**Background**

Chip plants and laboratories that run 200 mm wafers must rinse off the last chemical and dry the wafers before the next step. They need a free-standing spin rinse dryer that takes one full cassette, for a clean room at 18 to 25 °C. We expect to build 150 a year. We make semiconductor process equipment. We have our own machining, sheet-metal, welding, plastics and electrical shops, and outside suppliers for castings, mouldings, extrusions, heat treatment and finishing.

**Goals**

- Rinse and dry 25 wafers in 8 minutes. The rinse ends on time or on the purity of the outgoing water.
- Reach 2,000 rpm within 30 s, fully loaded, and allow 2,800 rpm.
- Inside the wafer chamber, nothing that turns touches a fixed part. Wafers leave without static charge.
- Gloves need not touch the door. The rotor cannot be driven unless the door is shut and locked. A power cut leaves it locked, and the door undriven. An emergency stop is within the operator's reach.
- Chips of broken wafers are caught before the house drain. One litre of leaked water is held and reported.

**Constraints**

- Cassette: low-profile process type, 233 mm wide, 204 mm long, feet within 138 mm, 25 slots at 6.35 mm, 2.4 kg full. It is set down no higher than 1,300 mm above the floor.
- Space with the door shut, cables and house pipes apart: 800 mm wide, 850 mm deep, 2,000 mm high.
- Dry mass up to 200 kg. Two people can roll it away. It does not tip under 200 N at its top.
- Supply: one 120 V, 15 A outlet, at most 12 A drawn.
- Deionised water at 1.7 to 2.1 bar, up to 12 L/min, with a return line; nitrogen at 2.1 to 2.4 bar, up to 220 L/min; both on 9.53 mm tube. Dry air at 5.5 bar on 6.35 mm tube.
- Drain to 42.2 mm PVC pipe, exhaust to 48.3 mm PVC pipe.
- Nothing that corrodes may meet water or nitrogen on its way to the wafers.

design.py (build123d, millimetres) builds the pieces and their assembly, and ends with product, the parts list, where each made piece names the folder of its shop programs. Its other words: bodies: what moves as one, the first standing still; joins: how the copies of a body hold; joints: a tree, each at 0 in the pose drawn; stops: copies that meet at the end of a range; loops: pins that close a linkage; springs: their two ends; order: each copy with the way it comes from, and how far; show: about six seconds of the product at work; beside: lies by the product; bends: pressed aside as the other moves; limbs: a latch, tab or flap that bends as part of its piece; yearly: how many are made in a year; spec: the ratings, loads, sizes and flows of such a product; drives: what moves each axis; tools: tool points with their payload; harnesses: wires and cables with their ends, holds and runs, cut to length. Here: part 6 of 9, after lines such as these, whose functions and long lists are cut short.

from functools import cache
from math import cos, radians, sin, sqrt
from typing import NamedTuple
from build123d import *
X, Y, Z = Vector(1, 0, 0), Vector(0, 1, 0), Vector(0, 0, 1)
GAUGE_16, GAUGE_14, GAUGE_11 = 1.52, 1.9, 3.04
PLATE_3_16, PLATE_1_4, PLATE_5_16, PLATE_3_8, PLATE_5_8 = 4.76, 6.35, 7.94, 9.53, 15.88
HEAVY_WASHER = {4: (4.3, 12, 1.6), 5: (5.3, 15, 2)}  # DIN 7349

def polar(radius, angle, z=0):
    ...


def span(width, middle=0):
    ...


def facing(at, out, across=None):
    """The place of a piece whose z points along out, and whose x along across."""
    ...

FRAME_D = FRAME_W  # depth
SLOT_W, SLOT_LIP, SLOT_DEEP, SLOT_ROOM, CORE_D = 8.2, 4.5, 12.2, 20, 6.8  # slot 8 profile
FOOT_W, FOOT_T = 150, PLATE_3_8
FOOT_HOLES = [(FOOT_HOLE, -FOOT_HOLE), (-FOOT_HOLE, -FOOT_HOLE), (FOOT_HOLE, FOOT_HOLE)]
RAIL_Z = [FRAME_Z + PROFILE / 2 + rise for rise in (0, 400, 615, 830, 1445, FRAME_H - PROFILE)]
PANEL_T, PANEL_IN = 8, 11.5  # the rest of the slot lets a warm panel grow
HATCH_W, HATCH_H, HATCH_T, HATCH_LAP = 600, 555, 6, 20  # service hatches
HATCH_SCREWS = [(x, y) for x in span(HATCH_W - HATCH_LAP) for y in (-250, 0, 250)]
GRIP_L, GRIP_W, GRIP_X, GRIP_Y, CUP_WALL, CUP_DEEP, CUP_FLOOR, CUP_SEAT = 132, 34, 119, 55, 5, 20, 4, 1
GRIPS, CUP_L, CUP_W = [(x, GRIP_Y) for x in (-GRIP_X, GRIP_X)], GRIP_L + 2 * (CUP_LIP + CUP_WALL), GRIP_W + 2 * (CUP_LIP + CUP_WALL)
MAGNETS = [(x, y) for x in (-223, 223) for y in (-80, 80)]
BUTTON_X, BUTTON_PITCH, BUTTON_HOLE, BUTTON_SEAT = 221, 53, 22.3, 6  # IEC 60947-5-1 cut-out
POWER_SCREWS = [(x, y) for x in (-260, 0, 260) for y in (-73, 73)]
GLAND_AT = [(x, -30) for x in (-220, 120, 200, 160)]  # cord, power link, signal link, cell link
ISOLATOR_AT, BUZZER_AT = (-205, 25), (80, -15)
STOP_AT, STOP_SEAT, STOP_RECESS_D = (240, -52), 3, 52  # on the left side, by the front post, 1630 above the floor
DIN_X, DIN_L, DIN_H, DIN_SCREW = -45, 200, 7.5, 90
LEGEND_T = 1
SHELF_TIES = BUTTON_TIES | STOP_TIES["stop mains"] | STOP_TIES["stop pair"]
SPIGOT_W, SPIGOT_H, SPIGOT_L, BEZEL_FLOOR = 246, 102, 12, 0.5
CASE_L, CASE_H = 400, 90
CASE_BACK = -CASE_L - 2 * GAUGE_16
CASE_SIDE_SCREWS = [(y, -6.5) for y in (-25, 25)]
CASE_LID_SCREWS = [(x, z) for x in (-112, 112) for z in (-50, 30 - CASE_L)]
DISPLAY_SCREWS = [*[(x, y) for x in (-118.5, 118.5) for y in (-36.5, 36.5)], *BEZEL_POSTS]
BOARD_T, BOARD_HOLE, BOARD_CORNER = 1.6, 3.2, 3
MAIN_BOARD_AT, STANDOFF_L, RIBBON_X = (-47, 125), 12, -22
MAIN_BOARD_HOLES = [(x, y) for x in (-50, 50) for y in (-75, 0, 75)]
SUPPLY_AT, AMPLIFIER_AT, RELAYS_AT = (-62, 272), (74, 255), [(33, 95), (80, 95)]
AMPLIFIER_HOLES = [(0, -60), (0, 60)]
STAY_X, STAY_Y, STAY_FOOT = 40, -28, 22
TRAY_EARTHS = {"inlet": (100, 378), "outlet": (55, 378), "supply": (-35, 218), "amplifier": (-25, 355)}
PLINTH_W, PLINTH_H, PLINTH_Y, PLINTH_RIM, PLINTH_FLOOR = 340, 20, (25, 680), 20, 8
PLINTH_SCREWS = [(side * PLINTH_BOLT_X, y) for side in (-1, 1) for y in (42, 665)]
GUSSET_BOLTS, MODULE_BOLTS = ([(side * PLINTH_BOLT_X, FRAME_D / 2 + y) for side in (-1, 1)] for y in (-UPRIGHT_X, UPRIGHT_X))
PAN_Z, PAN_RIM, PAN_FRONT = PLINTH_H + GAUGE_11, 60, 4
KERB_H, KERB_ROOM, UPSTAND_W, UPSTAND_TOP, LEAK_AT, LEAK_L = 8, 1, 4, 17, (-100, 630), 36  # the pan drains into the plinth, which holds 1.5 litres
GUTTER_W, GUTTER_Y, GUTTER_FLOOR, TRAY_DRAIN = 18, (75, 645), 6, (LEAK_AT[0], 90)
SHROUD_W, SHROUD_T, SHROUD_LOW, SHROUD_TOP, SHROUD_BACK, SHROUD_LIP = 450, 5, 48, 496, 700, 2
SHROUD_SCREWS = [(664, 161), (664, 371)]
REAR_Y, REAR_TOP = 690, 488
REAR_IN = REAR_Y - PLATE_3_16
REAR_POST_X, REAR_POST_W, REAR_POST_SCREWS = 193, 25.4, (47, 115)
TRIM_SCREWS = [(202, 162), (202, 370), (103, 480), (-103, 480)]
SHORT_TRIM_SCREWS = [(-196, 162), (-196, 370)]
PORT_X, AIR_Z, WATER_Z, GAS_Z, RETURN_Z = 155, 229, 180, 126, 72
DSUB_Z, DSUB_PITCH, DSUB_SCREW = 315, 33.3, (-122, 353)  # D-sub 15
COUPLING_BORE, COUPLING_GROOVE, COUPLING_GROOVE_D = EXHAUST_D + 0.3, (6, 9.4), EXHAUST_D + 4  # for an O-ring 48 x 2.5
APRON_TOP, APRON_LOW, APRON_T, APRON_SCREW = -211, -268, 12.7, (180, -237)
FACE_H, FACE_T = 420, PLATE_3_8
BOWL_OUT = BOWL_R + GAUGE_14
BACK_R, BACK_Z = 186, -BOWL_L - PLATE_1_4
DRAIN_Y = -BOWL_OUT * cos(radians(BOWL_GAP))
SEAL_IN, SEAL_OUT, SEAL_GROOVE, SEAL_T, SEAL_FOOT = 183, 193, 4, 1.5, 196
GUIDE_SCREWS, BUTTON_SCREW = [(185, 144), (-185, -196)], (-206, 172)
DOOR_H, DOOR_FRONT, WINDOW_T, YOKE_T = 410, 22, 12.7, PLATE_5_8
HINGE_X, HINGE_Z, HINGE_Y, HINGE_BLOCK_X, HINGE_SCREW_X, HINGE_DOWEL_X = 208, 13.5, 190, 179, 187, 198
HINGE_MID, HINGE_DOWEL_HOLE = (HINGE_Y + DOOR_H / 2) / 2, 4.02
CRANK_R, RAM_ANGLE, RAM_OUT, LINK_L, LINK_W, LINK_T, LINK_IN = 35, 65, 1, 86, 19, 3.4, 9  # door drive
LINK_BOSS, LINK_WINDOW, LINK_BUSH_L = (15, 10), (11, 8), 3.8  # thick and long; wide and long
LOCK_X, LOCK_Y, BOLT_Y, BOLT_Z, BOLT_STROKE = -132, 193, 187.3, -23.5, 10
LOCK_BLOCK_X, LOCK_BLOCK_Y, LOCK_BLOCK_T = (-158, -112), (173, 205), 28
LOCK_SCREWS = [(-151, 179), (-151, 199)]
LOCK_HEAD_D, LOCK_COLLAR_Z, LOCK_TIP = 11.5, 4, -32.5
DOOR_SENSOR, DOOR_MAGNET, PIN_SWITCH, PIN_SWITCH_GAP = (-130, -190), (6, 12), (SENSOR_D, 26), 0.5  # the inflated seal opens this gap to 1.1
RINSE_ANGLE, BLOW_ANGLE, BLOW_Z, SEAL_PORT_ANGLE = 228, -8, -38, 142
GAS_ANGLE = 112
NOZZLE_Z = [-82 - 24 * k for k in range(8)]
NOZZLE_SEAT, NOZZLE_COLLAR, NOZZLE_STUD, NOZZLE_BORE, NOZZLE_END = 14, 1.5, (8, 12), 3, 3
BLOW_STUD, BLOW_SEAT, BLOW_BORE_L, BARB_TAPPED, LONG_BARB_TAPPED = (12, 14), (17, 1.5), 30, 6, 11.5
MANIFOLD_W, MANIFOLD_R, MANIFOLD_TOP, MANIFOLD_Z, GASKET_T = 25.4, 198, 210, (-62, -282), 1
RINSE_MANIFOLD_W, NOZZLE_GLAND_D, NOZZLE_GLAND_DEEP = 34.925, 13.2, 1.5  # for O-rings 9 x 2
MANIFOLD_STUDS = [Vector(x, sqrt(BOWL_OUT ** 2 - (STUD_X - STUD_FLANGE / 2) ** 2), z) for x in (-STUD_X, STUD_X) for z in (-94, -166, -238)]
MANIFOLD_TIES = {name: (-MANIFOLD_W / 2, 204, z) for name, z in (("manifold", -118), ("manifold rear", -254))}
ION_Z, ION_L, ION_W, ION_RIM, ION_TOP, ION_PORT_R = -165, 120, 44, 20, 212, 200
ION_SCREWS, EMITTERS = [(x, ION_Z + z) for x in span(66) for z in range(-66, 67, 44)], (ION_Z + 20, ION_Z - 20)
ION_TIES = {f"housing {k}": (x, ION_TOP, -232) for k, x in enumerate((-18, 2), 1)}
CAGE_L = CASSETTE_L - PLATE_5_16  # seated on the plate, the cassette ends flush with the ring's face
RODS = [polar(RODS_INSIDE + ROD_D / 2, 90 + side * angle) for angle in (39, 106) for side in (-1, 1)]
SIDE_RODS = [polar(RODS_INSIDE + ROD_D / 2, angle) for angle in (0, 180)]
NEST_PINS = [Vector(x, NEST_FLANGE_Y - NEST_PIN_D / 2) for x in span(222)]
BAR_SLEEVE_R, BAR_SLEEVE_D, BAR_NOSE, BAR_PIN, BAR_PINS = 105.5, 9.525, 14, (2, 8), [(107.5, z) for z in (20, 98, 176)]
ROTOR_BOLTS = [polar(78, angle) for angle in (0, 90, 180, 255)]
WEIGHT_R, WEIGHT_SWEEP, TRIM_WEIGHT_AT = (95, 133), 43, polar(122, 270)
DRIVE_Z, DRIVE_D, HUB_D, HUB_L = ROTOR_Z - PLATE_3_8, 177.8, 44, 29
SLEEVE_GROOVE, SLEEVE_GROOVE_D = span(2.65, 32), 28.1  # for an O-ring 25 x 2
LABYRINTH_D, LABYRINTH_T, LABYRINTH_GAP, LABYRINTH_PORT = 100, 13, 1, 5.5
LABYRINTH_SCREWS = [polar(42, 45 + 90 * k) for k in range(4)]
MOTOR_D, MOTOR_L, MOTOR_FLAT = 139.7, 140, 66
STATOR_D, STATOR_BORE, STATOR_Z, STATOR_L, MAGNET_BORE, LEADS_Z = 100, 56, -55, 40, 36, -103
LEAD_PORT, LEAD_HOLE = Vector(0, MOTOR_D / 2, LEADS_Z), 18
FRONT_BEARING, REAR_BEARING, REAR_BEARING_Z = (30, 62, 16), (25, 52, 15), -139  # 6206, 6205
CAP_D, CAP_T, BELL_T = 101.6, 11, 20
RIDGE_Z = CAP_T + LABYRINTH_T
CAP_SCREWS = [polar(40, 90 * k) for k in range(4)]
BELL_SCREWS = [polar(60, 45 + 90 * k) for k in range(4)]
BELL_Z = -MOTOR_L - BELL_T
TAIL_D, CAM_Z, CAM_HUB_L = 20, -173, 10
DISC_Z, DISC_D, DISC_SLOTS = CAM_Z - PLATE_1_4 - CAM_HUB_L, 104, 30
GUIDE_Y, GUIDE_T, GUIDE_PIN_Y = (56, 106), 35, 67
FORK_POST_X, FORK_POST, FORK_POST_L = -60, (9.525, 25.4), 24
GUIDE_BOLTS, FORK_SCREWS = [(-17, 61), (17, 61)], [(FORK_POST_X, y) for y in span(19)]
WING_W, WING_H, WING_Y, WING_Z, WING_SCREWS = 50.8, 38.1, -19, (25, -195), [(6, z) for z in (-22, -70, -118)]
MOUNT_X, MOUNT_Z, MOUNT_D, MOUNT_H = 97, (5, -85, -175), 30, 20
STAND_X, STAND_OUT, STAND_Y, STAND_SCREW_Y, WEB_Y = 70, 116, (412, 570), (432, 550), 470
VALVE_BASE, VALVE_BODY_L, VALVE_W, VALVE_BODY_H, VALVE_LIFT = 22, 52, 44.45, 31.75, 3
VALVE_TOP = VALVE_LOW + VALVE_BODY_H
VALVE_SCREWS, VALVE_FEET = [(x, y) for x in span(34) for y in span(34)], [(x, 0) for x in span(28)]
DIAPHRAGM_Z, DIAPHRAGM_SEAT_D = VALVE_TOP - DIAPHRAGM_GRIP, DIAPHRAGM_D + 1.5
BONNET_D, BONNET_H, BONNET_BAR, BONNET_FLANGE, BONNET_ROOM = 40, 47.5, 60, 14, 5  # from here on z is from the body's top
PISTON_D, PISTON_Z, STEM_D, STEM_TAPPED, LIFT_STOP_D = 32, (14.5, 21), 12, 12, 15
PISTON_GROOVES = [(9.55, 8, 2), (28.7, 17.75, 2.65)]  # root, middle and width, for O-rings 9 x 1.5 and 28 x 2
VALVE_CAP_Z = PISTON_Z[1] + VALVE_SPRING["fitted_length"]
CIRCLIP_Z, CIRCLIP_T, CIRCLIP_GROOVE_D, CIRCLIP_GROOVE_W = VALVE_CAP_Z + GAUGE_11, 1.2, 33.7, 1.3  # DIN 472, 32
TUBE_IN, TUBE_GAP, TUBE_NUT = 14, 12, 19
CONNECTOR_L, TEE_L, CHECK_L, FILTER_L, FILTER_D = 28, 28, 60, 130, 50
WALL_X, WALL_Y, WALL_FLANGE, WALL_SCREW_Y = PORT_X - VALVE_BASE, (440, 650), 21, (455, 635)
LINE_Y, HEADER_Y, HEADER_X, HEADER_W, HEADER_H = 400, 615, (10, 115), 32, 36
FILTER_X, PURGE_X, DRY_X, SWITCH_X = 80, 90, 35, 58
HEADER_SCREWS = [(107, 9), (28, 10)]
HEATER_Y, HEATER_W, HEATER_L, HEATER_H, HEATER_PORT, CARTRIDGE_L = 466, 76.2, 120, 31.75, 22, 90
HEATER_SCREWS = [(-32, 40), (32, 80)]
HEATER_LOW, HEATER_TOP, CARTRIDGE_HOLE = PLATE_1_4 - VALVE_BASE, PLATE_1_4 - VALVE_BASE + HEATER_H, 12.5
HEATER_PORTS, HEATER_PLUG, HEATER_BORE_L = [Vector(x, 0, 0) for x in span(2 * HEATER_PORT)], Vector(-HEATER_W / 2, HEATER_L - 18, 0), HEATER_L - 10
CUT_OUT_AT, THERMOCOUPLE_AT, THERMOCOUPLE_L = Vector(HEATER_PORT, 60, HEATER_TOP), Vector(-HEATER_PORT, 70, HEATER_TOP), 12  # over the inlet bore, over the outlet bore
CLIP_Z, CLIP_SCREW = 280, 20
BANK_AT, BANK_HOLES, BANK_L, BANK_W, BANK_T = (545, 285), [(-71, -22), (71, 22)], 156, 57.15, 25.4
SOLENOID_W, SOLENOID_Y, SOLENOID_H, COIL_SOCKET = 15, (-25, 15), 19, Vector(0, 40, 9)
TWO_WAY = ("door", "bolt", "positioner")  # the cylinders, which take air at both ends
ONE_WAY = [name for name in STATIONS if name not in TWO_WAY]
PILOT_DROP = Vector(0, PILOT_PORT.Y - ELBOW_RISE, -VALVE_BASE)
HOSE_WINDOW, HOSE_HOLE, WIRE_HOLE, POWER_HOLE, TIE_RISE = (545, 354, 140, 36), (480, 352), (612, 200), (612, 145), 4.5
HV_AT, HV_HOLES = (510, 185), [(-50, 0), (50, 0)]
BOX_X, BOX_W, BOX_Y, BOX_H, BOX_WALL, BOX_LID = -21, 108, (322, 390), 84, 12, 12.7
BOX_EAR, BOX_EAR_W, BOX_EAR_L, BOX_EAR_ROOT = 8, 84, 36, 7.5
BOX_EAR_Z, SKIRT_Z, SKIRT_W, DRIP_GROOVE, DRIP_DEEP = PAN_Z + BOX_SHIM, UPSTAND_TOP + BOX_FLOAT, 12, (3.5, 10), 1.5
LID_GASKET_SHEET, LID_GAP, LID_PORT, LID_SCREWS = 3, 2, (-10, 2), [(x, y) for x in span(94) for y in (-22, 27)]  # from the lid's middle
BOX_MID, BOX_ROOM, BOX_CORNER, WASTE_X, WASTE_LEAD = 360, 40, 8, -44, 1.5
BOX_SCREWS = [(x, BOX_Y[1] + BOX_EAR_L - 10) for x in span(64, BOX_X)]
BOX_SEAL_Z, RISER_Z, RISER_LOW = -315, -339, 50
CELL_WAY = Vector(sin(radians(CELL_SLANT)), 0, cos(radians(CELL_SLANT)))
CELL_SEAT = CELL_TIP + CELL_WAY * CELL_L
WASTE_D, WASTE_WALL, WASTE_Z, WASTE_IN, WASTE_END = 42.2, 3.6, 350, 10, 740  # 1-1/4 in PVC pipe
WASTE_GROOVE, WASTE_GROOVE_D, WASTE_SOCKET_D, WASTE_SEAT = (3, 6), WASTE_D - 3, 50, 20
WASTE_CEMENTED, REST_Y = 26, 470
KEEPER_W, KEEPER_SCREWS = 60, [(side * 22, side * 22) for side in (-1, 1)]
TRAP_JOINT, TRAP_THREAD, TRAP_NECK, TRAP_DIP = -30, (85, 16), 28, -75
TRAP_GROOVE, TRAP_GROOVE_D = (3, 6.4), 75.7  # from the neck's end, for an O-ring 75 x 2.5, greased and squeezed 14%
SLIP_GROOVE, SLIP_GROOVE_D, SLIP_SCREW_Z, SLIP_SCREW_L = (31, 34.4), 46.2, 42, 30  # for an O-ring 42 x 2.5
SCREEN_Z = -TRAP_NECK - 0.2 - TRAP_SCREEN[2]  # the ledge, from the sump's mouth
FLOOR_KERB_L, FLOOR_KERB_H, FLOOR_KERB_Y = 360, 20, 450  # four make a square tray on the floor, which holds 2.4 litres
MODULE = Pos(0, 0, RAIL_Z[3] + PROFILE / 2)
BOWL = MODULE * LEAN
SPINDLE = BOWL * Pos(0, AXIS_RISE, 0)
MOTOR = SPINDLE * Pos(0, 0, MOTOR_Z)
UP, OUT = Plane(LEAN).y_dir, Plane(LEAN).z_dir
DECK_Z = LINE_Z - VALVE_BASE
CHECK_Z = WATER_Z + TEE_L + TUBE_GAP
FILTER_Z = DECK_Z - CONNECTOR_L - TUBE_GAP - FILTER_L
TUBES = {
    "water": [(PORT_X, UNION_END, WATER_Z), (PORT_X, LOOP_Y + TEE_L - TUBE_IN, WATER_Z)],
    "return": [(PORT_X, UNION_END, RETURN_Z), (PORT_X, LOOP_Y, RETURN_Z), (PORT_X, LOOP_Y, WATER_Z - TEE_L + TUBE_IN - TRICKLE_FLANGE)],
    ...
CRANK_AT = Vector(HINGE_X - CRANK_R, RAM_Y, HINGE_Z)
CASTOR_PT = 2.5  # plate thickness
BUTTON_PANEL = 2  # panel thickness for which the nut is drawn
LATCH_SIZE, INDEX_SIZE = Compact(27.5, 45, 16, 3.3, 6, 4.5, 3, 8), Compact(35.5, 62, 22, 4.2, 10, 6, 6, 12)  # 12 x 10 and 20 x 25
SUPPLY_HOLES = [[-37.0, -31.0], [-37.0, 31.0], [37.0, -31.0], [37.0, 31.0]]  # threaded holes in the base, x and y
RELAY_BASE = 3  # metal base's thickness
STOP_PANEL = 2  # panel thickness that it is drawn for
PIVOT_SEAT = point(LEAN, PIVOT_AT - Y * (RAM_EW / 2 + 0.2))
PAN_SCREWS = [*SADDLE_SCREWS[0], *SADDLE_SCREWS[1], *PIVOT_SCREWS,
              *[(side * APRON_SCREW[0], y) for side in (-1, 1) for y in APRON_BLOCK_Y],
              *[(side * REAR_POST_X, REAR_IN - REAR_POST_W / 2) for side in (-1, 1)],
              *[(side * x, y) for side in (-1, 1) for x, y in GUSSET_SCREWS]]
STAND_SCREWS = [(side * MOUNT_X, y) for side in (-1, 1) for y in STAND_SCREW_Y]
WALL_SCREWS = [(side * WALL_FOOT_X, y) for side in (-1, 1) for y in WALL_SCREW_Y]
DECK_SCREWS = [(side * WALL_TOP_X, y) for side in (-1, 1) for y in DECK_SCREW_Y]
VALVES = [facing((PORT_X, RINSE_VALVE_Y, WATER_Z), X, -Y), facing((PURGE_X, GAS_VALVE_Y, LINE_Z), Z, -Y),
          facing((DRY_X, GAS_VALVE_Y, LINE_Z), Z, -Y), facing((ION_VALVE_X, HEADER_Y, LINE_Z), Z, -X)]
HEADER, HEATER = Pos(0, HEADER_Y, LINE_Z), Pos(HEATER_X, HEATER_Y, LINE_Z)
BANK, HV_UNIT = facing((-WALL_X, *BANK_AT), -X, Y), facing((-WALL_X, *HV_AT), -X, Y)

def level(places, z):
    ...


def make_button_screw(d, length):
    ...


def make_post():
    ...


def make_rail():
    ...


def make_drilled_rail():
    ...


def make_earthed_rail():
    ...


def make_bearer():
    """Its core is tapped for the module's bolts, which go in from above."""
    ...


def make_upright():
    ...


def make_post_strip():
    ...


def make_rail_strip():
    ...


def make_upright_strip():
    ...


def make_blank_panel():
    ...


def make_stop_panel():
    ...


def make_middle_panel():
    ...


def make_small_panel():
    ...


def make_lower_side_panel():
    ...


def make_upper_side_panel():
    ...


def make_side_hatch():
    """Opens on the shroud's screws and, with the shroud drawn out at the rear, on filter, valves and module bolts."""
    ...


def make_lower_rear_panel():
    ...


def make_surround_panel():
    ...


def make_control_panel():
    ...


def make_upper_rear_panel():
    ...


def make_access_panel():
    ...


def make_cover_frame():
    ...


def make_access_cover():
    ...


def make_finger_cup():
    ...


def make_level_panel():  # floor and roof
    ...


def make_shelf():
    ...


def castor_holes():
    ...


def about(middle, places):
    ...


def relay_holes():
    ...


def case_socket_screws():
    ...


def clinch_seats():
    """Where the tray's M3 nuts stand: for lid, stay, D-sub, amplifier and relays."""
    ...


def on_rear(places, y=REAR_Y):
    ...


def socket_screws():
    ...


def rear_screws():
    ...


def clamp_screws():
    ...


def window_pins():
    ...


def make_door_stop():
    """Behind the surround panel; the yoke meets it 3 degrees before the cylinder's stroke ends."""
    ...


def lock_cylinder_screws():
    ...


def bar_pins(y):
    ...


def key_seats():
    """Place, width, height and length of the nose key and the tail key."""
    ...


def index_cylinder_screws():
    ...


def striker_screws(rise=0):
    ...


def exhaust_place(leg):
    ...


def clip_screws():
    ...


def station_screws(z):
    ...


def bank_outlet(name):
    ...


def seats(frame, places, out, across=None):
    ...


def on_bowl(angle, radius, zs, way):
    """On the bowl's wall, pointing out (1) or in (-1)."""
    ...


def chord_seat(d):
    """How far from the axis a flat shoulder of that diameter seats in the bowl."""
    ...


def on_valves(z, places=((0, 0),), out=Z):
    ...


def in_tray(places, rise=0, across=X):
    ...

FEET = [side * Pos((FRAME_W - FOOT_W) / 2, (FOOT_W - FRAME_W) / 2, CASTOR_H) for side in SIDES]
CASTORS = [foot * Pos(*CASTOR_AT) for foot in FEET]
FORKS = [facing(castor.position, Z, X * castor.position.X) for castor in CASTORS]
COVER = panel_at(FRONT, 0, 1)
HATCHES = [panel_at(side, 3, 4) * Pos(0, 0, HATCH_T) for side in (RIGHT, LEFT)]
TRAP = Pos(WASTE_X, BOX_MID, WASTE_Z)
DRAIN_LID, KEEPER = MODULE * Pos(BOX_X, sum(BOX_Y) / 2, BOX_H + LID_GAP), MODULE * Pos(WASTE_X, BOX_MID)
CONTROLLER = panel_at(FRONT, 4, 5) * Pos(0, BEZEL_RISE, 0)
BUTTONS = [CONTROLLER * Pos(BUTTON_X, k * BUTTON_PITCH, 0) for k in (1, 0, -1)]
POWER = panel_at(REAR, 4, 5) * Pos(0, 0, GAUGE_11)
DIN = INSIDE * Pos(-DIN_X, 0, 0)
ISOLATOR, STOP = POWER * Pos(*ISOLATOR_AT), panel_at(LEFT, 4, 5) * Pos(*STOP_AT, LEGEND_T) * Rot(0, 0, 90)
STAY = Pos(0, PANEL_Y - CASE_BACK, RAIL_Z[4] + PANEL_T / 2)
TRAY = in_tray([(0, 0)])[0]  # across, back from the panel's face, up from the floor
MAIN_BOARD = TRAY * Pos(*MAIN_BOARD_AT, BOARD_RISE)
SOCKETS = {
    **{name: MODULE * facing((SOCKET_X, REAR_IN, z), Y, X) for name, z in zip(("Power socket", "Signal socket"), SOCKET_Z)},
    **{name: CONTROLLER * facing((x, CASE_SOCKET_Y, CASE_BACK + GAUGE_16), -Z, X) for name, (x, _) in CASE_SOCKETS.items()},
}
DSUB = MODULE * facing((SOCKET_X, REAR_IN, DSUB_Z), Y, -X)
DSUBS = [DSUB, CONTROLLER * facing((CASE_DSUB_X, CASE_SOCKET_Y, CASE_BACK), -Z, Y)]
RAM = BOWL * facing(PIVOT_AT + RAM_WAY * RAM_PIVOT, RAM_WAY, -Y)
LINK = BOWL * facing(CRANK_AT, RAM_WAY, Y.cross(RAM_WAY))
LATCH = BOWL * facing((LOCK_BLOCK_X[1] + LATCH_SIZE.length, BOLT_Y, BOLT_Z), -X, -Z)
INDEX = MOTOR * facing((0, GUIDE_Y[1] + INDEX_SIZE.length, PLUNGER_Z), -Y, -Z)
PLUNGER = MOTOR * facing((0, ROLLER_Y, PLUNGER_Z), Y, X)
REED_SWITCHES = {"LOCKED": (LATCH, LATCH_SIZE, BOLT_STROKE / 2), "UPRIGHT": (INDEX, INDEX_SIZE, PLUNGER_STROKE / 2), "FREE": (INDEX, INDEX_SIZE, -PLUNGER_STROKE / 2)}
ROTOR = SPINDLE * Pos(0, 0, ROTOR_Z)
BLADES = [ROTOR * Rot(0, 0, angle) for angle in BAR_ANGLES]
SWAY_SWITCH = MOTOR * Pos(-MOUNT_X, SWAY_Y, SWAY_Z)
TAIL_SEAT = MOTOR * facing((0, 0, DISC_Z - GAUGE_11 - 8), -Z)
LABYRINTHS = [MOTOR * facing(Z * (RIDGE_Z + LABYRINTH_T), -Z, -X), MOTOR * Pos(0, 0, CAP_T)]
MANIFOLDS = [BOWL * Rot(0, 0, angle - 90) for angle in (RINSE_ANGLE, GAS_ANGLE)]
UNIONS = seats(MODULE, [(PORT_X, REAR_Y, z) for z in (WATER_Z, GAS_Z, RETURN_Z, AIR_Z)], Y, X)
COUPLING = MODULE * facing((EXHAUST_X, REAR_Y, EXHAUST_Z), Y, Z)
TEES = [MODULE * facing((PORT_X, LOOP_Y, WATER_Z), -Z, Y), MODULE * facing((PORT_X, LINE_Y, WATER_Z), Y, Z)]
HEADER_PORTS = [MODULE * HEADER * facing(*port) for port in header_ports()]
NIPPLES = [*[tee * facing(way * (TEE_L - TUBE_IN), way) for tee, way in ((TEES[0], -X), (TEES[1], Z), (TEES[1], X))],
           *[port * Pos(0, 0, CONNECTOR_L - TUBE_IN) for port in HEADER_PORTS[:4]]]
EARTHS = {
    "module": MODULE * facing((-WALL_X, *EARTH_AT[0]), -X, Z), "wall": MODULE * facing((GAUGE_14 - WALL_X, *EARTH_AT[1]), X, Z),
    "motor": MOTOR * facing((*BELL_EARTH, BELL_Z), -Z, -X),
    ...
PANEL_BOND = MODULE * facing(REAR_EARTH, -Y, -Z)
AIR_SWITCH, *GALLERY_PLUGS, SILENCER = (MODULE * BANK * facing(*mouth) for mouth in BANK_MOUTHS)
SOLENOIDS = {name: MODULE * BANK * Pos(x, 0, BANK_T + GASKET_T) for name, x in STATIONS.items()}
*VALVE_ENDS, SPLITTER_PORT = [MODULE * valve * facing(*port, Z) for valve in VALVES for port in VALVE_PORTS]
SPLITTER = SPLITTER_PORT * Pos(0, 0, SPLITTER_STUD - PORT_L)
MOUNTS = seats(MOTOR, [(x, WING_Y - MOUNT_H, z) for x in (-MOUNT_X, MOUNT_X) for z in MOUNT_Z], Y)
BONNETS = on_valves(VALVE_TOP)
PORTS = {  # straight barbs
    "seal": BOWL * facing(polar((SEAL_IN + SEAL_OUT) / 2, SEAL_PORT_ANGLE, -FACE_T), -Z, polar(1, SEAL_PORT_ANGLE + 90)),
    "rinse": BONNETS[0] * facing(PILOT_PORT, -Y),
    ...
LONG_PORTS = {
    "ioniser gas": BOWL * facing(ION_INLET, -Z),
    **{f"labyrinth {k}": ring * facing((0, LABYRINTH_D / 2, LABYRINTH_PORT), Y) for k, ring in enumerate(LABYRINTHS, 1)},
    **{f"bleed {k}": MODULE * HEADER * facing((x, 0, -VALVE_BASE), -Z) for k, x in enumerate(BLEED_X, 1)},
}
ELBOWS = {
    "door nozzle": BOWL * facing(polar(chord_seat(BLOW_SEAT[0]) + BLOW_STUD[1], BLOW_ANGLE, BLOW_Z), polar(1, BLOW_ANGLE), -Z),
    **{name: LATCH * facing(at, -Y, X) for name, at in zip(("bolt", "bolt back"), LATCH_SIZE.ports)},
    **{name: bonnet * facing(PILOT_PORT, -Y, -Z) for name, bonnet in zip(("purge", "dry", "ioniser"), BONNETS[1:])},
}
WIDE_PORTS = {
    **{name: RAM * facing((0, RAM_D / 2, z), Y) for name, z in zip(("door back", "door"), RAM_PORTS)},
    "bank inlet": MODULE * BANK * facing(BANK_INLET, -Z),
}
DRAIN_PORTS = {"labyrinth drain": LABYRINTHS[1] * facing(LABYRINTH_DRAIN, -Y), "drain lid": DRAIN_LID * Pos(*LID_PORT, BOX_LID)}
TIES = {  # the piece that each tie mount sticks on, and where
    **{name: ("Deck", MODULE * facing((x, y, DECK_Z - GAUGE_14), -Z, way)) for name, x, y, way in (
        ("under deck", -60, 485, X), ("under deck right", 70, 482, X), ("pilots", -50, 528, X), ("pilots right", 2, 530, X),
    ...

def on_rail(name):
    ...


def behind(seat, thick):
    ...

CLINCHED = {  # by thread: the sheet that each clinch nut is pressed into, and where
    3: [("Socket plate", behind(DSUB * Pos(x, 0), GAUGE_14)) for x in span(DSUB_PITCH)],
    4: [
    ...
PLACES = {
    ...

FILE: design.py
    "Finger cup": [COVER * Pos(*at, CUP_SEAT - PANEL_T) for at in GRIPS],
    "Frame magnet": seats(COVER, level(MAGNETS, -PANEL_T), -Z),
    "Cover magnet": seats(COVER, level(MAGNETS, -PANEL_T), Z),
    "Castor pad": FEET,
    "Slot nut": [foot * facing((*at, FOOT_T + SLOT_LIP), -Z, way) for foot in FEET for at, way in zip(FOOT_HOLES[1:], (X, Y))],
    "Pad screw": [foot * facing(at, -Z) for foot in FEET for at in FOOT_HOLES[1:]],
    "Post screw": [foot * facing(FOOT_HOLES[0], -Z) for foot in FEET],
    "Castor plate": CASTORS,
    "Castor fork": FORKS,
    "Castor wheel": FORKS,
    "Castor pedal": FORKS,
    "Castor screw": [seat for foot in FEET for seat in seats(foot, level(castor_holes(), -CASTOR_PT), -Z)],
    "Drain spigot": [MODULE * Pos(WASTE_X, BOX_MID, WASTE_IN)],
    "Down pipe": [MODULE * facing((WASTE_X, BOX_MID, WASTE_IN - WASTE_SEAT), -Z)],
    "Waste pipe": [facing((WASTE_X, WASTE_END, WASTE_Z), -Y)],
    "Down pipe seal": [MODULE * Pos(WASTE_X, BOX_MID, WASTE_IN - 4.5)],
    "Trap head": [TRAP],
    "Slip seal": [TRAP * Pos(0, 0, sum(SLIP_GROOVE) / 2)],
    "Down pipe screw": [TRAP * facing((0, -WASTE_D / 2 - SLIP_SCREW_L, SLIP_SCREW_Z), -Y)],
    "Trap seal": [TRAP * Pos(0, 0, TRAP_JOINT - TRAP_NECK + sum(TRAP_GROOVE) / 2)],
    "Trap sump": [TRAP * Pos(0, 0, TRAP_JOINT)],
    "Trap screen": [TRAP * Pos(0, 0, TRAP_JOINT + SCREEN_Z)],
    "Pipe rest": [facing((WASTE_X, REST_Y, WASTE_Z), -Y, X)],
    "Floor kerb": [Pos(WASTE_X, FLOOR_KERB_Y, RAIL_Z[0] + PANEL_T / 2) * Rot(0, 0, 90 * k) for k in range(4)],
    "Button barrel": BUTTONS,
    "Start button": BUTTONS[:1],
    "Door button": BUTTONS[1:],
    "Button nut": [button * Pos(0, 0, BUTTON_PANEL - BUTTON_SEAT) for button in BUTTONS],
    "Button contacts": BUTTONS,
    # mains panel
    "Power panel": [POWER],
    "Insert": [*seats(POWER, level(POWER_SCREWS, -GAUGE_11), Z), *seats(STAY, [(x, STAY_FOOT) for x in (-STAY_X, STAY_X)], Z),
               *[hatch * Pos(*at, -HATCH_T) for hatch in HATCHES for at in HATCH_SCREWS]],
    "Power panel screw": seats(POWER, POWER_SCREWS, Z),
    "DIN rail": [DIN],
    "DIN rail screw": seats(DIN, [(x, 0, 1) for x in (-DIN_SCREW, DIN_SCREW)], Z),
    "Breaker": on_rail("Breaker"),
    "Contactor": on_rail("Contactor"),
    "Terminal": on_rail("Terminal"),
    "Fuse terminal": on_rail("Fuse terminal"),
    "Live bridge": on_rail("Fuse terminal")[:1],
    "Neutral bridge": on_rail("Terminal")[:1],
    "End stop": on_rail("End stop"),
    "Isolator": [ISOLATOR],
    "Isolator knob": [ISOLATOR],
    "Isolator block": [ISOLATOR],
    "Stop legend": [STOP * Pos(0, 0, -LEGEND_T)],
    "Stop body": [STOP],
    "Stop head": [STOP],
    "Stop nut": [STOP * Pos(0, 0, STOP_PANEL - STOP_SEAT - LEGEND_T)],
    "Stop contacts": [STOP],
    "Buzzer": [POWER * Pos(*BUZZER_AT)],
    "Buzzer nut": [POWER * facing((*BUZZER_AT, -GAUGE_11), -Z)],
    "Gland": seats(POWER, GLAND_AT[:3], Z),
    "Narrow gland": seats(POWER, GLAND_AT[3:], Z),
    "Gland nut": seats(POWER, level(GLAND_AT, -GAUGE_11), -Z),
    "Cord plug": [facing((-20, FRAME_D + 110, 13.5), X, Y)],
    # controller
    "Bezel": [CONTROLLER],
    "Display lens": [CONTROLLER],
    "Key mat": [CONTROLLER],
    "Display board": [CONTROLLER * Pos(0, 0, -SPIGOT_L - BOARD_T)],
    "Display board screw": seats(CONTROLLER, level(DISPLAY_SCREWS, -SPIGOT_L - BOARD_T), -Z),
    "Controller tray": [CONTROLLER],
    "Controller lid": [CONTROLLER * facing((0, CASE_H / 2 - GAUGE_16, 0), Y, X)],
    "Bezel screw": [CONTROLLER * facing((side * (SPIGOT_W / 2 + GAUGE_16), y, z), X * side) for side in (-1, 1) for y, z in CASE_SIDE_SCREWS],
    "Lid screw": seats(CONTROLLER, [(x, CASE_H / 2, z) for x, z in CASE_LID_SCREWS], Y),
    "Standoff": in_tray(about(MAIN_BOARD_AT, MAIN_BOARD_HOLES), -GAUGE_16),

    "Clinch nut": [CONTROLLER * seat for seat in clinch_seats()],
    "Earth nut": seats(TRAY, level(TRAY_EARTHS.values(), -GAUGE_16), -Z),
    "Main board": [MAIN_BOARD],
    "Main board screw": seats(MAIN_BOARD, level(MAIN_BOARD_HOLES, BOARD_T), Z),
    "Power supply": in_tray([SUPPLY_AT]),
    "Power supply cover": in_tray([SUPPLY_AT]),
    "Power supply washer": [seat * Rot(180, 0, 0) for seat in in_tray(about(SUPPLY_AT, SUPPLY_HOLES), -GAUGE_16)],
    "Power supply screw": [seat * Rot(180, 0, 0) for seat in in_tray(about(SUPPLY_AT, SUPPLY_HOLES), -GAUGE_16 - 0.8)],
    "Motor amplifier": in_tray([AMPLIFIER_AT]),
    "Amplifier screw": in_tray(about(AMPLIFIER_AT, AMPLIFIER_HOLES), 3),
    "Heater relay base": in_tray(RELAYS_AT, across=Z),
    "Heater relay body": in_tray(RELAYS_AT, across=Z),
    "Heater relay terminals": in_tray(RELAYS_AT, across=Z),
    "Heater relay lamp": in_tray(RELAYS_AT, across=Z),
    "Relay screw": in_tray(relay_holes(), RELAY_BASE),
    "Controller stay": [STAY],
    "Stay foot screw": seats(STAY, [(x, STAY_FOOT, GAUGE_14) for x in (-STAY_X, STAY_X)], Z),
    "Stay screw": seats(CONTROLLER, [(x, STAY_Y, CASE_BACK - GAUGE_14) for x in (-STAY_X, STAY_X)], -Z),
    "Mains inlet": [SOCKETS["Mains inlet"]],
    "Power outlet": [SOCKETS["Power outlet"]],
    "Signal outlet": [SOCKETS["Signal outlet"]],
    "Panel socket": [SOCKETS["Panel socket"]],
    "Outlet screw": seats(CONTROLLER, case_socket_screws(), -Z),
    # module housing
    "Plinth": [MODULE],
    "Tray plug": [MODULE * facing((*TRAY_DRAIN, 0), -Z)],
    "Pan": [MODULE],
    "Pan kerb": seats(MODULE, [(0, y, PAN_Z) for y in (PAN_FRONT + GAUGE_11, REAR_IN)], -Y, X),
    "Leak switch": [MODULE * Pos(*LEAK_AT, PLINTH_FLOOR + 1)],
    "Switch nut": [MODULE * Pos(*LEAK_AT, PAN_Z), MODULE * facing((*LEAK_AT, PLINTH_H), -Z), SWAY_SWITCH, behind(SWAY_SWITCH, PLATE_3_16)],
    "Shroud": [MODULE],
    "Apron": [BOWL * Pos(0, 0, DOOR_FRONT)],
    "Plinth screw": seats(MODULE, PLINTH_SCREWS, -Z),
    "Module washer": seats(MODULE, level(MODULE_BOLTS, PAN_Z), Z),
    "Module bolt": seats(MODULE, level(MODULE_BOLTS, PAN_Z + 1.6), Z),
    "Gusset bolt": seats(MODULE, level(GUSSET_BOLTS, PAN_Z + PLATE_1_4), Z),
    "Pan screw": seats(MODULE, level(PAN_SCREWS, PLINTH_H), -Z),
    "Apron block": [MODULE * Pos(x, 0, 0) for x in span(2 * APRON_SCREW[0])],
    "Apron screw": seats(BOWL, [(x, APRON_SCREW[1], DOOR_FRONT) for x in span(2 * APRON_SCREW[0])], Z),
    "Rear post": [MODULE * Pos(x, REAR_IN - REAR_POST_W / 2, PAN_Z) for x in (-REAR_POST_X, REAR_POST_X)],
    "Rear panel": [MODULE],
    "Rear panel screw": seats(MODULE, on_rear(rear_screws()), Y),
    "Long trim": [MODULE],
    "Short trim": [MODULE],
    "Trim screw": seats(MODULE, on_rear(TRIM_SCREWS + SHORT_TRIM_SCREWS, REAR_Y + GAUGE_14), Y),
    "Shroud screw": [MODULE * facing((side * SHROUD_W / 2, y, z), X * side) for side in (-1, 1) for y, z in SHROUD_SCREWS],
    "Shroud guide": [BOWL * facing((x, y, -FACE_T), Z, X * x) for x, y in GUIDE_SCREWS],
    "Shroud spacer": [BOWL * facing((*BUTTON_SCREW, -FACE_T), -Z)],
    "Face screw": seats(BOWL, [*GUIDE_SCREWS, BUTTON_SCREW], Z),
    "Union": UNIONS[:3],
    "Union nut": [union * facing((0, 0, -PLATE_3_16), -Z) for union in UNIONS[:3]],
    "Air union": UNIONS[3:],
    "Air union nut": [UNIONS[3] * facing((0, 0, -PLATE_3_16), -Z)],
    "Power socket": [SOCKETS["Power socket"]],
    "Signal socket": [SOCKETS["Signal socket"]],
    "Socket screw": seats(MODULE, on_rear(socket_screws()), Y),
    "Socket plate": [DSUB],
    "Cell socket": DSUBS,
    "Cell socket screw": [dsub * Pos(x, 0, 1) for dsub in DSUBS for x in span(DSUB_PITCH)],
    "Socket plate screw": seats(MODULE, on_rear([DSUB_SCREW]), Y),
    # bowl
    "Face plate": [BOWL],
    "Bowl shell": [BOWL],
    "Bowl back": [BOWL * Pos(0, 0, BACK_Z)],
    "Drain channel": [BOWL * Pos(0, DRAIN_Y, 0)],
    "Drain outlet": [BOWL * facing((0, DRAIN_Y, BACK_Z), -Z)],
    "Front saddle": [MODULE],
    "Rear saddle": [MODULE],
    "Right gusset": [MODULE],
    "Left gusset": [MODULE],
    "Door seal": [BOWL],
    "Seal core": [BOWL * Rot(0, 0, SEAL_PORT_ANGLE) * Pos(0, 0, -SEAL_GROOVE)],
    "Clamp ring": [BOWL],
    "Clamp ring screw": seats(BOWL, level(clamp_screws(), PLATE_3_16), Z),
    "Upper corner plate": [BOWL],
    "Lower corner plate": [BOWL],
    "Manifold": MANIFOLDS[:1],
    "Gas manifold": MANIFOLDS[1:],
    "Manifold gasket": MANIFOLDS[1:],
    "Nozzle seal": on_bowl(RINSE_ANGLE, BOWL_OUT + NOZZLE_GLAND_DEEP / 2, NOZZLE_Z, 1),
    "Manifold stud": seats(MANIFOLDS[0], MANIFOLD_STUDS, Y),
    "Manifold washer": seats(MANIFOLDS[0], [(at.X, MANIFOLD_TOP, at.Z) for at in MANIFOLD_STUDS], Y),
    "Manifold nut": seats(MANIFOLDS[0], [(at.X, MANIFOLD_TOP + HEAVY_WASHER[4][2], at.Z) for at in MANIFOLD_STUDS], Y),
    "Rinse nozzle": on_bowl(RINSE_ANGLE, chord_seat(NOZZLE_SEAT), NOZZLE_Z, -1),
    "Swirl disc": on_bowl(RINSE_ANGLE, chord_seat(NOZZLE_SEAT) + NOZZLE_STUD[1], NOZZLE_Z, -1),
    "Gas nozzle": on_bowl(GAS_ANGLE, chord_seat(NOZZLE_SEAT), NOZZLE_Z, -1),
    "Door nozzle": on_bowl(BLOW_ANGLE, chord_seat(BLOW_SEAT[0]), [BLOW_Z], -1),
    "Door nozzle seal": on_bowl(BLOW_ANGLE, chord_seat(BLOW_SEAT[0]) - BLOW_SEAT[1] / 2, [BLOW_Z], -1),
    "Door nozzle nut": on_bowl(BLOW_ANGLE, BOWL_OUT, [BLOW_Z], 1),
    "Ioniser housing": [BOWL],
    "Ioniser flange": [BOWL],
    "Ioniser seal": [BOWL],
    "Ioniser washer": seats(BOWL, [(x, ION_TOP, z) for x, z in ION_SCREWS], Y),
    "Ioniser screw": seats(BOWL, [(x, ION_TOP + 0.8, z) for x, z in ION_SCREWS], Y),
    "Emitter": on_bowl(90, ION_TOP, EMITTERS, 1),
    "Bowl heater": [BOWL],
    "Door sensor": [BOWL * Pos(*DOOR_SENSOR)],
    "Door sensor nut": [BOWL * facing((*DOOR_SENSOR, -FACE_T), -Z)],
    # door
    "Window": [BOWL],
    "Yoke": [BOWL],
    "Window pin": [BOWL * facing(at, way) for at, way in window_pins()],
    "Door magnet": [BOWL * Pos(*DOOR_SENSOR, DOOR_FRONT - WINDOW_T + DOOR_MAGNET[1])],
    "Hinge block": [BOWL * Pos(0, side * HINGE_MID, 0) for side in (-1, 1)],
    "Hinge bush": [BOWL * facing((HINGE_X, side * HINGE_Y, HINGE_Z), Y * side) for side in (-1, 1)],
    "Hinge pin": [BOWL * facing((HINGE_X, side * (HINGE_Y - 17), HINGE_Z), Y * side) for side in (-1, 1)],
    "Hinge dowel": [BOWL * Pos(HINGE_DOWEL_X, side * HINGE_MID, -8) for side in (-1, 1)],
    "Hinge screw": [BOWL * Pos(HINGE_SCREW_X, side * HINGE_MID, DOOR_FRONT - 5.5) for side in (-1, 1)],
    "Door cylinder": [RAM],
    "Door cylinder rod": [RAM * Pos(0, 0, RAM_OUT)],
    "Door link": [LINK],
    "Link bush": [LINK * facing(Y * LINK_BUSH_L / 2, -Y)],
    "Link nut": [LINK * facing(Z * -LINK_L, -Z, X)],
    "Crank pin": [BOWL * facing((CRANK_AT.X, -DOOR_H / 2, HINGE_Z), Y)],
    "Pivot block": [MODULE * Pos(PIVOT_SEAT)],
    "Pivot pin": [MODULE * facing(PIVOT_SEAT, UP)],
    "Lock pin": [BOWL * Pos(LOCK_X, LOCK_Y, 0)],
    "Lock block": [BOWL],
    "Lock bolt": [LATCH * Pos(LATCH_SIZE.tip)],
    "Pin switch": [BOWL * facing((LOCK_X, LOCK_Y, LOCK_TIP - PIN_SWITCH_GAP), -Z)],
    "Pin switch nut": [BOWL * facing((LOCK_X, LOCK_Y, -FACE_T - LOCK_BLOCK_T), -Z)],
    "Lock screw": seats(BOWL, level(LOCK_SCREWS, -FACE_T - LOCK_BLOCK_T), -Z),
    "Lock cylinder": [LATCH],
    "Lock cylinder rod": [LATCH],
    "Lock cylinder screw": seats(BOWL, [(LOCK_BLOCK_X[1] + LATCH_SIZE.length, y, z) for y, z in lock_cylinder_screws()], X),
    # rotor
    "Rotor plate": [ROTOR],
    "Rotor ring": [ROTOR * Pos(0, 0, CAGE_L)],
    "Guide rod": seats(ROTOR, RODS, Z),
    "Side rod": seats(ROTOR, SIDE_RODS, Z),
    "Nest pin": seats(ROTOR, NEST_PINS, Z),
    "Wafer bar": BLADES,
    "Bar sleeve": [blade * Pos(BAR_SLEEVE_R, 0, 0) for blade in BLADES],
    "Sleeve pin": [seat for blade in BLADES for seat in seats(blade, bar_pins(-BAR_PIN[1] / 2), Y)],
    "Rotor bolt": seats(ROTOR, ROTOR_BOLTS, Z),
    "Counterweight": [ROTOR * Pos(0, 0, -PLATE_3_8)],
    "Trim weight": [ROTOR * Pos(TRIM_WEIGHT_AT)],
    "Trim weight screw": [ROTOR * Pos(TRIM_WEIGHT_AT + Z * 1.6)],
    # spindle and motor
    "Drive plate": [SPINDLE * Pos(0, 0, DRIVE_Z)],
    "Hub screw": [SPINDLE * Pos(0, 0, DRIVE_Z)],
    "Seal sleeve": [MOTOR],
    "Sleeve seal": [MOTOR * Pos(0, 0, sum(SLEEVE_GROOVE) / 2)],
    "Labyrinth ring": LABYRINTHS[:1],
    "Labyrinth drain ring": LABYRINTHS[1:],
    "Labyrinth screw": seats(LABYRINTHS[0], LABYRINTH_SCREWS, -Z),
    "Labyrinth seal": [MOTOR * Pos(0, 0, RIDGE_Z + LABYRINTH_T)],
    "Shaft": [MOTOR],
    "Nose key": [MOTOR * key_seats()[0][0]],
    "Tail key": [MOTOR * key_seats()[1][0]],
    "Motor housing": [MOTOR],
    "Bearing cap": [MOTOR],
    "End bell": [MOTOR * Pos(0, 0, -MOTOR_L)],
    "Bearing cap screw": seats(MOTOR, level(CAP_SCREWS, CAP_T), Z),
    "End bell screw": seats(MOTOR, level(BELL_SCREWS, BELL_Z), -Z),
    "Front bearing inner ring": [MOTOR * facing((0, 0, 0), -Z)],
    "Front bearing outer ring": [MOTOR * facing((0, 0, 0), -Z)],
    "Rear bearing inner ring": [MOTOR * facing((0, 0, REAR_BEARING_Z), -Z)],
    "Rear bearing outer ring": [MOTOR * facing((0, 0, REAR_BEARING_Z), -Z)],
    "Preload spring": [MOTOR * facing((0, 0, REAR_BEARING_Z - REAR_BEARING[2]), -Z)],
    "Motor stator": [MOTOR * Pos(0, 0, STATOR_Z)],
    "Motor windings": [MOTOR * Pos(0, 0, STATOR_Z)],
    "Motor magnets": [MOTOR * facing((0, 0, STATOR_Z), -Z)],
    "Lead bush": [MOTOR * facing(LEAD_PORT, Y)],
    "Index cam": [MOTOR * Pos(0, 0, CAM_Z)],
    "Tacho disc": [MOTOR * Pos(0, 0, DISC_Z)],
    "Tail cap": [MOTOR * Pos(0, 0, DISC_Z - GAUGE_11)],
    "Tail lock washer": [TAIL_SEAT],
    "Tail screw": [TAIL_SEAT * Pos(0, 0, 2)],
    "Plunger guide": [MOTOR * Pos(0, 0, BELL_Z)],
    "Plunger": [PLUNGER],
    "Roller": [PLUNGER * facing((0, -2.5, 0), Y)],
    "Roller pin": [PLUNGER * facing((0, -7, 0), Y)],
    "Guide screw": seats(MOTOR, level(GUIDE_BOLTS, BELL_Z - GUIDE_T), -Z),
    "Guide pin": [MOTOR * facing((0, GUIDE_PIN_Y, BELL_Z - GUIDE_T + 0.4), -Z)],
    "Positioner cylinder": [INDEX],
    "Positioner rod": [INDEX],
    "Reed switch": [frame * Pos(size.side / 2, 0, size.length / 2 + shift) for frame, size, shift in REED_SWITCHES.values()],
    "Positioner screw": seats(MOTOR, [(x, GUIDE_Y[1] + INDEX_SIZE.length, z) for x, z in index_cylinder_screws()], Y),
    "Fork post": [MOTOR * Pos(0, 0, BELL_Z)],
    "Speed sensor": [MOTOR * Pos(0, 0, BELL_Z - FORK_POST_L)],
    "Speed sensor screw": seats(MOTOR, level(FORK_SCREWS, BELL_Z - FORK_POST_L - 3), -Z),
    "Right wing": [MOTOR],
    "Left wing": [MOTOR],
    "Wing screw": [MOTOR * facing((side * (MOTOR_FLAT + PLATE_1_4), y, z), X * side) for side in (-1, 1) for y, z in WING_SCREWS],
    "Rubber mount": MOUNTS,
    "Mount screw": [mount * Pos(0, 0, MOUNT_H + PLATE_1_4) for mount in MOUNTS],
    "Mount nut": [mount * facing((0, 0, -PLATE_3_16), -Z) for mount in MOUNTS],
    "Sway switch": [SWAY_SWITCH],
    "Sway lug": [SWAY_SWITCH],
    "Sway striker": [MOTOR],
    "Striker screw": seats(MOTOR, striker_screws(GAUGE_14), Y),
    "Right stand": [MODULE],
    "Left stand": [MODULE],
    "Stand web": [MODULE * facing((0, WEB_Y, 85), Y, X)],
    "Stand screw": seats(MODULE, level(STAND_SCREWS, PLINTH_H), -Z),
    "Stand nut": seats(MODULE, level(STAND_SCREWS, PAN_Z + PLATE_3_16), Z),
    # drain and exhaust
    "Drain box": [MODULE],
    "Drain lid": [DRAIN_LID],
    "Drain lid gasket": [DRAIN_LID * Pos(0, 0, -LID_GAP)],
    "Drain lid screw": seats(DRAIN_LID, level(LID_SCREWS, BOX_LID), Z),
    "Drain box shim": [MODULE * Pos(*at, PAN_Z) for at in BOX_SCREWS],
    "Drain box washer": seats(MODULE, level(BOX_SCREWS, BOX_EAR_Z + BOX_EAR), Z),
    "Drain box screw": seats(MODULE, level(BOX_SCREWS, BOX_EAR_Z + BOX_EAR + HEAVY_WASHER[5][2]), Z),
    "Spigot keeper": [KEEPER],
    "Keeper screw": seats(KEEPER, level(KEEPER_SCREWS, -GAUGE_11), -Z),
    "Drain seal": [BOWL * Pos(0, DRAIN_Y, BOX_SEAL_Z)],
    "Resistivity cell": [MODULE * facing(CELL_SEAT, CELL_WAY, Y.cross(CELL_WAY))],
    "Exhaust branch": [MODULE * exhaust_place(0)],
    "Exhaust riser": [MODULE * exhaust_place(1)],
    "Exhaust outlet": [MODULE * exhaust_place(2)],
    "Exhaust coupling": [COUPLING],
    "Exhaust seal": [COUPLING * Pos(0, 0, sum(COUPLING_GROOVE) / 2)],
    "Exhaust nut": [COUPLING * facing(Z * -PLATE_3_16, -Z, X)],
    # valves, heater and tubes
    "Wet wall": [MODULE],
    "Dry wall": [MODULE],
    "Deck": [MODULE * Pos(0, 0, DECK_Z)],
    "Wall screw": seats(MODULE, level(WALL_SCREWS, PAN_Z + GAUGE_14), Z),
    "Deck screw": seats(MODULE, level(DECK_SCREWS, DECK_Z), Z),
    "Valve base": on_valves(-VALVE_BASE),
    "Valve body": on_valves(0),
    "Valve diaphragm": on_valves(DIAPHRAGM_Z),
    "Valve poppet": on_valves(DIAPHRAGM_Z),
    "Valve bonnet": BONNETS,
    "Valve piston": BONNETS,
    "Stem seal": on_valves(VALVE_TOP + PISTON_GROOVES[0][1]),
    "Piston seal": on_valves(VALVE_TOP + PISTON_GROOVES[1][1]),
    "Valve spring": on_valves(VALVE_TOP + PISTON_Z[1]),
    "Valve cap": on_valves(VALVE_TOP + VALVE_CAP_Z),
    "Valve circlip": on_valves(VALVE_TOP + CIRCLIP_Z),
    "Valve screw": on_valves(VALVE_TOP + BONNET_FLANGE, VALVE_SCREWS),
    "Valve foot screw": on_valves(-VALVE_BASE - GAUGE_14, VALVE_FEET, -Z),
    "Header": [MODULE * HEADER],
    "Header screw": seats(MODULE * HEADER, level(HEADER_SCREWS, HEADER_H - VALVE_BASE), Z),
    "Pressure switch": HEADER_PORTS[4:],
    "Heater block": [MODULE * HEATER],
    "Heater core": seats(MODULE * HEATER, HEATER_PORTS, Y, X),
    "Heater pad": [MODULE * HEATER * Pos(0, 0, -VALVE_BASE)],
    "Heater screw": seats(MODULE * HEATER, level(HEATER_SCREWS, HEATER_TOP), Z),
    "Heater nut": seats(MODULE * HEATER, level(HEATER_SCREWS, -VALVE_BASE - GAUGE_14), -Z),
    "Cartridge heater": [MODULE * HEATER * facing((0, CARTRIDGE_L, 0), -Y)],
    "Cartridge screw": [MODULE * HEATER * Pos(0, 20, 16.23)],
    "Thermostat": [MODULE * HEATER * Pos(CUT_OUT_AT)],
    "Thermocouple": [MODULE * HEATER * Pos(THERMOCOUPLE_AT)],
    "Pipe plug": [MODULE * HEATER * facing(HEATER_PLUG, -X)],
    "Connector": [*[manifold * facing((0, MANIFOLD_R, MANIFOLD_Z[1]), -Z, X) for manifold in MANIFOLDS], *HEADER_PORTS[:4], *seats(MODULE * HEATER, [(x, 0, 0) for x in span(2 * HEATER_PORT)], -Y)],
    "Valve connector": VALVE_ENDS,
    "Tee": TEES,
    "Trickle orifice": [TEES[0] * Pos(0, 0, TEE_L - TUBE_IN)],
    "Check valve": [MODULE * Pos(PORT_X, LINE_Y, CHECK_Z)],
    "Gas filter": [MODULE * Pos(FILTER_X, HEADER_Y, FILTER_Z)],
    "Filter clip": [MODULE * Pos(FILTER_X, HEADER_Y, CLIP_Z)],
    "Filter clip screw": seats(MODULE, clip_screws(), X),
    "Pilot manifold": [MODULE * BANK],
    "Pilot gasket": [MODULE * BANK * Pos(0, 0, BANK_T)],
    "Door solenoid": [SOLENOIDS["door"]],
    "Cylinder solenoid": [SOLENOIDS[name] for name in TWO_WAY[1:]],
    "Pilot solenoid": [SOLENOIDS[name] for name in ONE_WAY],
    "Solenoid screw": seats(MODULE * BANK, station_screws(BANK_T + GASKET_T + SOLENOID_H), Z),
    "Silencer": [SILENCER],
    "Gallery plug": GALLERY_PLUGS,
    "Seal regulator": [MODULE * BANK * facing(bank_outlet("seal"), -Y)],
    "Bank screw": seats(MODULE * BANK, level(BANK_HOLES, BANK_T), Z),
    "Ioniser supply": [MODULE * HV_UNIT],
    "Ioniser supply screw": seats(MODULE * HV_UNIT, level(HV_HOLES, 3), Z),
    "Water tube": [MODULE * Pos(TUBES["water"][0])],
    "Return tube": [MODULE * Pos(TUBES["return"][0])],
    "Gas tube": [MODULE * Pos(TUBES["gas"][0])],
    "Rinse tube": [MODULE * Pos(TUBES["rinse"][0])],
    "Purge tube": [MODULE * Pos(TUBES["purge"][0])],
    "Dry tube": [MODULE * Pos(TUBES["dry"][0])],
    "Hot tube": [MODULE * Pos(TUBES["hot"][0])],
    "Tube nipple": NIPPLES,
    # hoses and wires
    "Gas splitter": [SPLITTER],
    "Splitter nut": [SPLITTER_PORT],
    "Barb": list(PORTS.values()),
    "Long barb": list(LONG_PORTS.values()),
    "Elbow barb": list(ELBOWS.values()),
    "Throttle barb": list(WIDE_PORTS.values())[:2],
    "Inlet barb": list(WIDE_PORTS.values())[2:],
    "Drain barb": list(DRAIN_PORTS.values()),
    "Air switch": [AIR_SWITCH],

    "Tie mount": [place for _, place in TIES.values()],
    "Stud mount": seats(MANIFOLDS[1], MANIFOLD_TIES.values(), -X, Z) + seats(BOWL, ION_TIES.values(), Y, Z),
    "Push mount": [facing((x, y, RAIL_Z[4] + PANEL_T / 2), Z, polar(1, angle)) for x, y, angle in SHELF_TIES.values()],
    "Earth lock washer": [*EARTHS.values(), PANEL_BOND],
    "Earth screw": [earth * Pos(0, 0, 0.8) for earth in EARTHS.values()],
    "Panel earth washer": [PANEL_BOND * Pos(0, 0, 0.8)],
    "Panel earth screw": [PANEL_BOND * Pos(0, 0, 1.6)],
    "Sheet nut M3": [seat for _, seat in CLINCHED[3]],
    "Sheet nut M4": [seat for _, seat in CLINCHED[4]],
    "Sheet nut M5": [seat for _, seat in CLINCHED[5]],
    "Sheet nut M6": [seat for _, seat in CLINCHED[6]],
    "Wall grommet": [MODULE * facing((WALL_X, *HOSE_HOLE), X), *seats(MODULE, [(-WALL_X, *at) for at in (WIRE_HOLE, POWER_HOLE)], -X)],
    "Wall edging": [MODULE * facing((-WALL_X, *HOSE_WINDOW[:2]), -X, Y)],
    "Pilot grommet": [MODULE * valve * Pos(PILOT_DROP) for valve in VALVES[1:]],
    "Power plug": [SOCKETS["Power socket"]],
    "Power pin plug": [SOCKETS["Power outlet"]],
    "Signal plug": [SOCKETS["Signal socket"]],
    "Signal pin plug": [SOCKETS["Signal outlet"]],
    "Feed plug": [SOCKETS["Mains inlet"]],
    "Panel plug": [SOCKETS["Panel socket"]],
    "Cell plug": DSUBS,
}


def placed(name, piece):
    return [place * piece for place in PLACES[name]]


if __name__ == "__main__":
    assembly = Compound(children=[
        *placed("Post", make_post()),  # Post
        *placed("Rail", make_rail()),  # Rail
        *placed("Drilled rail", make_drilled_rail()),  # Drilled rail
        *placed("Earthed rail", make_earthed_rail()),  # Earthed rail
        *placed("Bearer", make_bearer()),  # Bearer
        *placed("Upright", make_upright()),  # Upright
        *placed("Frame screw", make_button_screw(8, 25)),  # Frame screw
        *placed("Post strip", make_post_strip()),  # Post strip
        *placed("Rail strip", make_rail_strip()),  # Rail strip
        *placed("Upright strip", make_upright_strip()),  # Upright strip
        *placed("Control panel", make_control_panel()),  # Control panel
        *placed("Surround panel", make_surround_panel()),  # Surround panel
        *placed("Door stop", make_door_stop()),  # Door stop
        *placed("Middle panel", make_middle_panel()),  # Middle panel
        *placed("Small panel", make_small_panel()),  # Small panel
        *placed("Blank panel", make_blank_panel()),  # Blank panel
        *placed("Stop panel", make_stop_panel()),  # Stop panel
        *placed("Access panel", make_access_panel()),  # Access panel
        *placed("Lower side panel", make_lower_side_panel()),  # Lower side panel
        *placed("Upper side panel", make_upper_side_panel()),  # Upper side panel
        *placed("Side hatch", make_side_hatch()),  # Side hatch
        *placed("Hatch screw", make_button_screw(4, 12)),  # Hatch screw
        *placed("Lower rear panel", make_lower_rear_panel()),  # Lower rear panel
        *placed("Upper rear panel", make_upper_rear_panel()),  # Upper rear panel
        *placed("Level panel", make_level_panel()),  # Level panel
        *placed("Shelf", make_shelf()),  # Shelf
        *placed("Cover frame", make_cover_frame()),  # Cover frame
        *placed("Access cover", make_access_cover()),  # Access cover
        *placed("Finger cup", make_finger_cup()),  # Finger cup
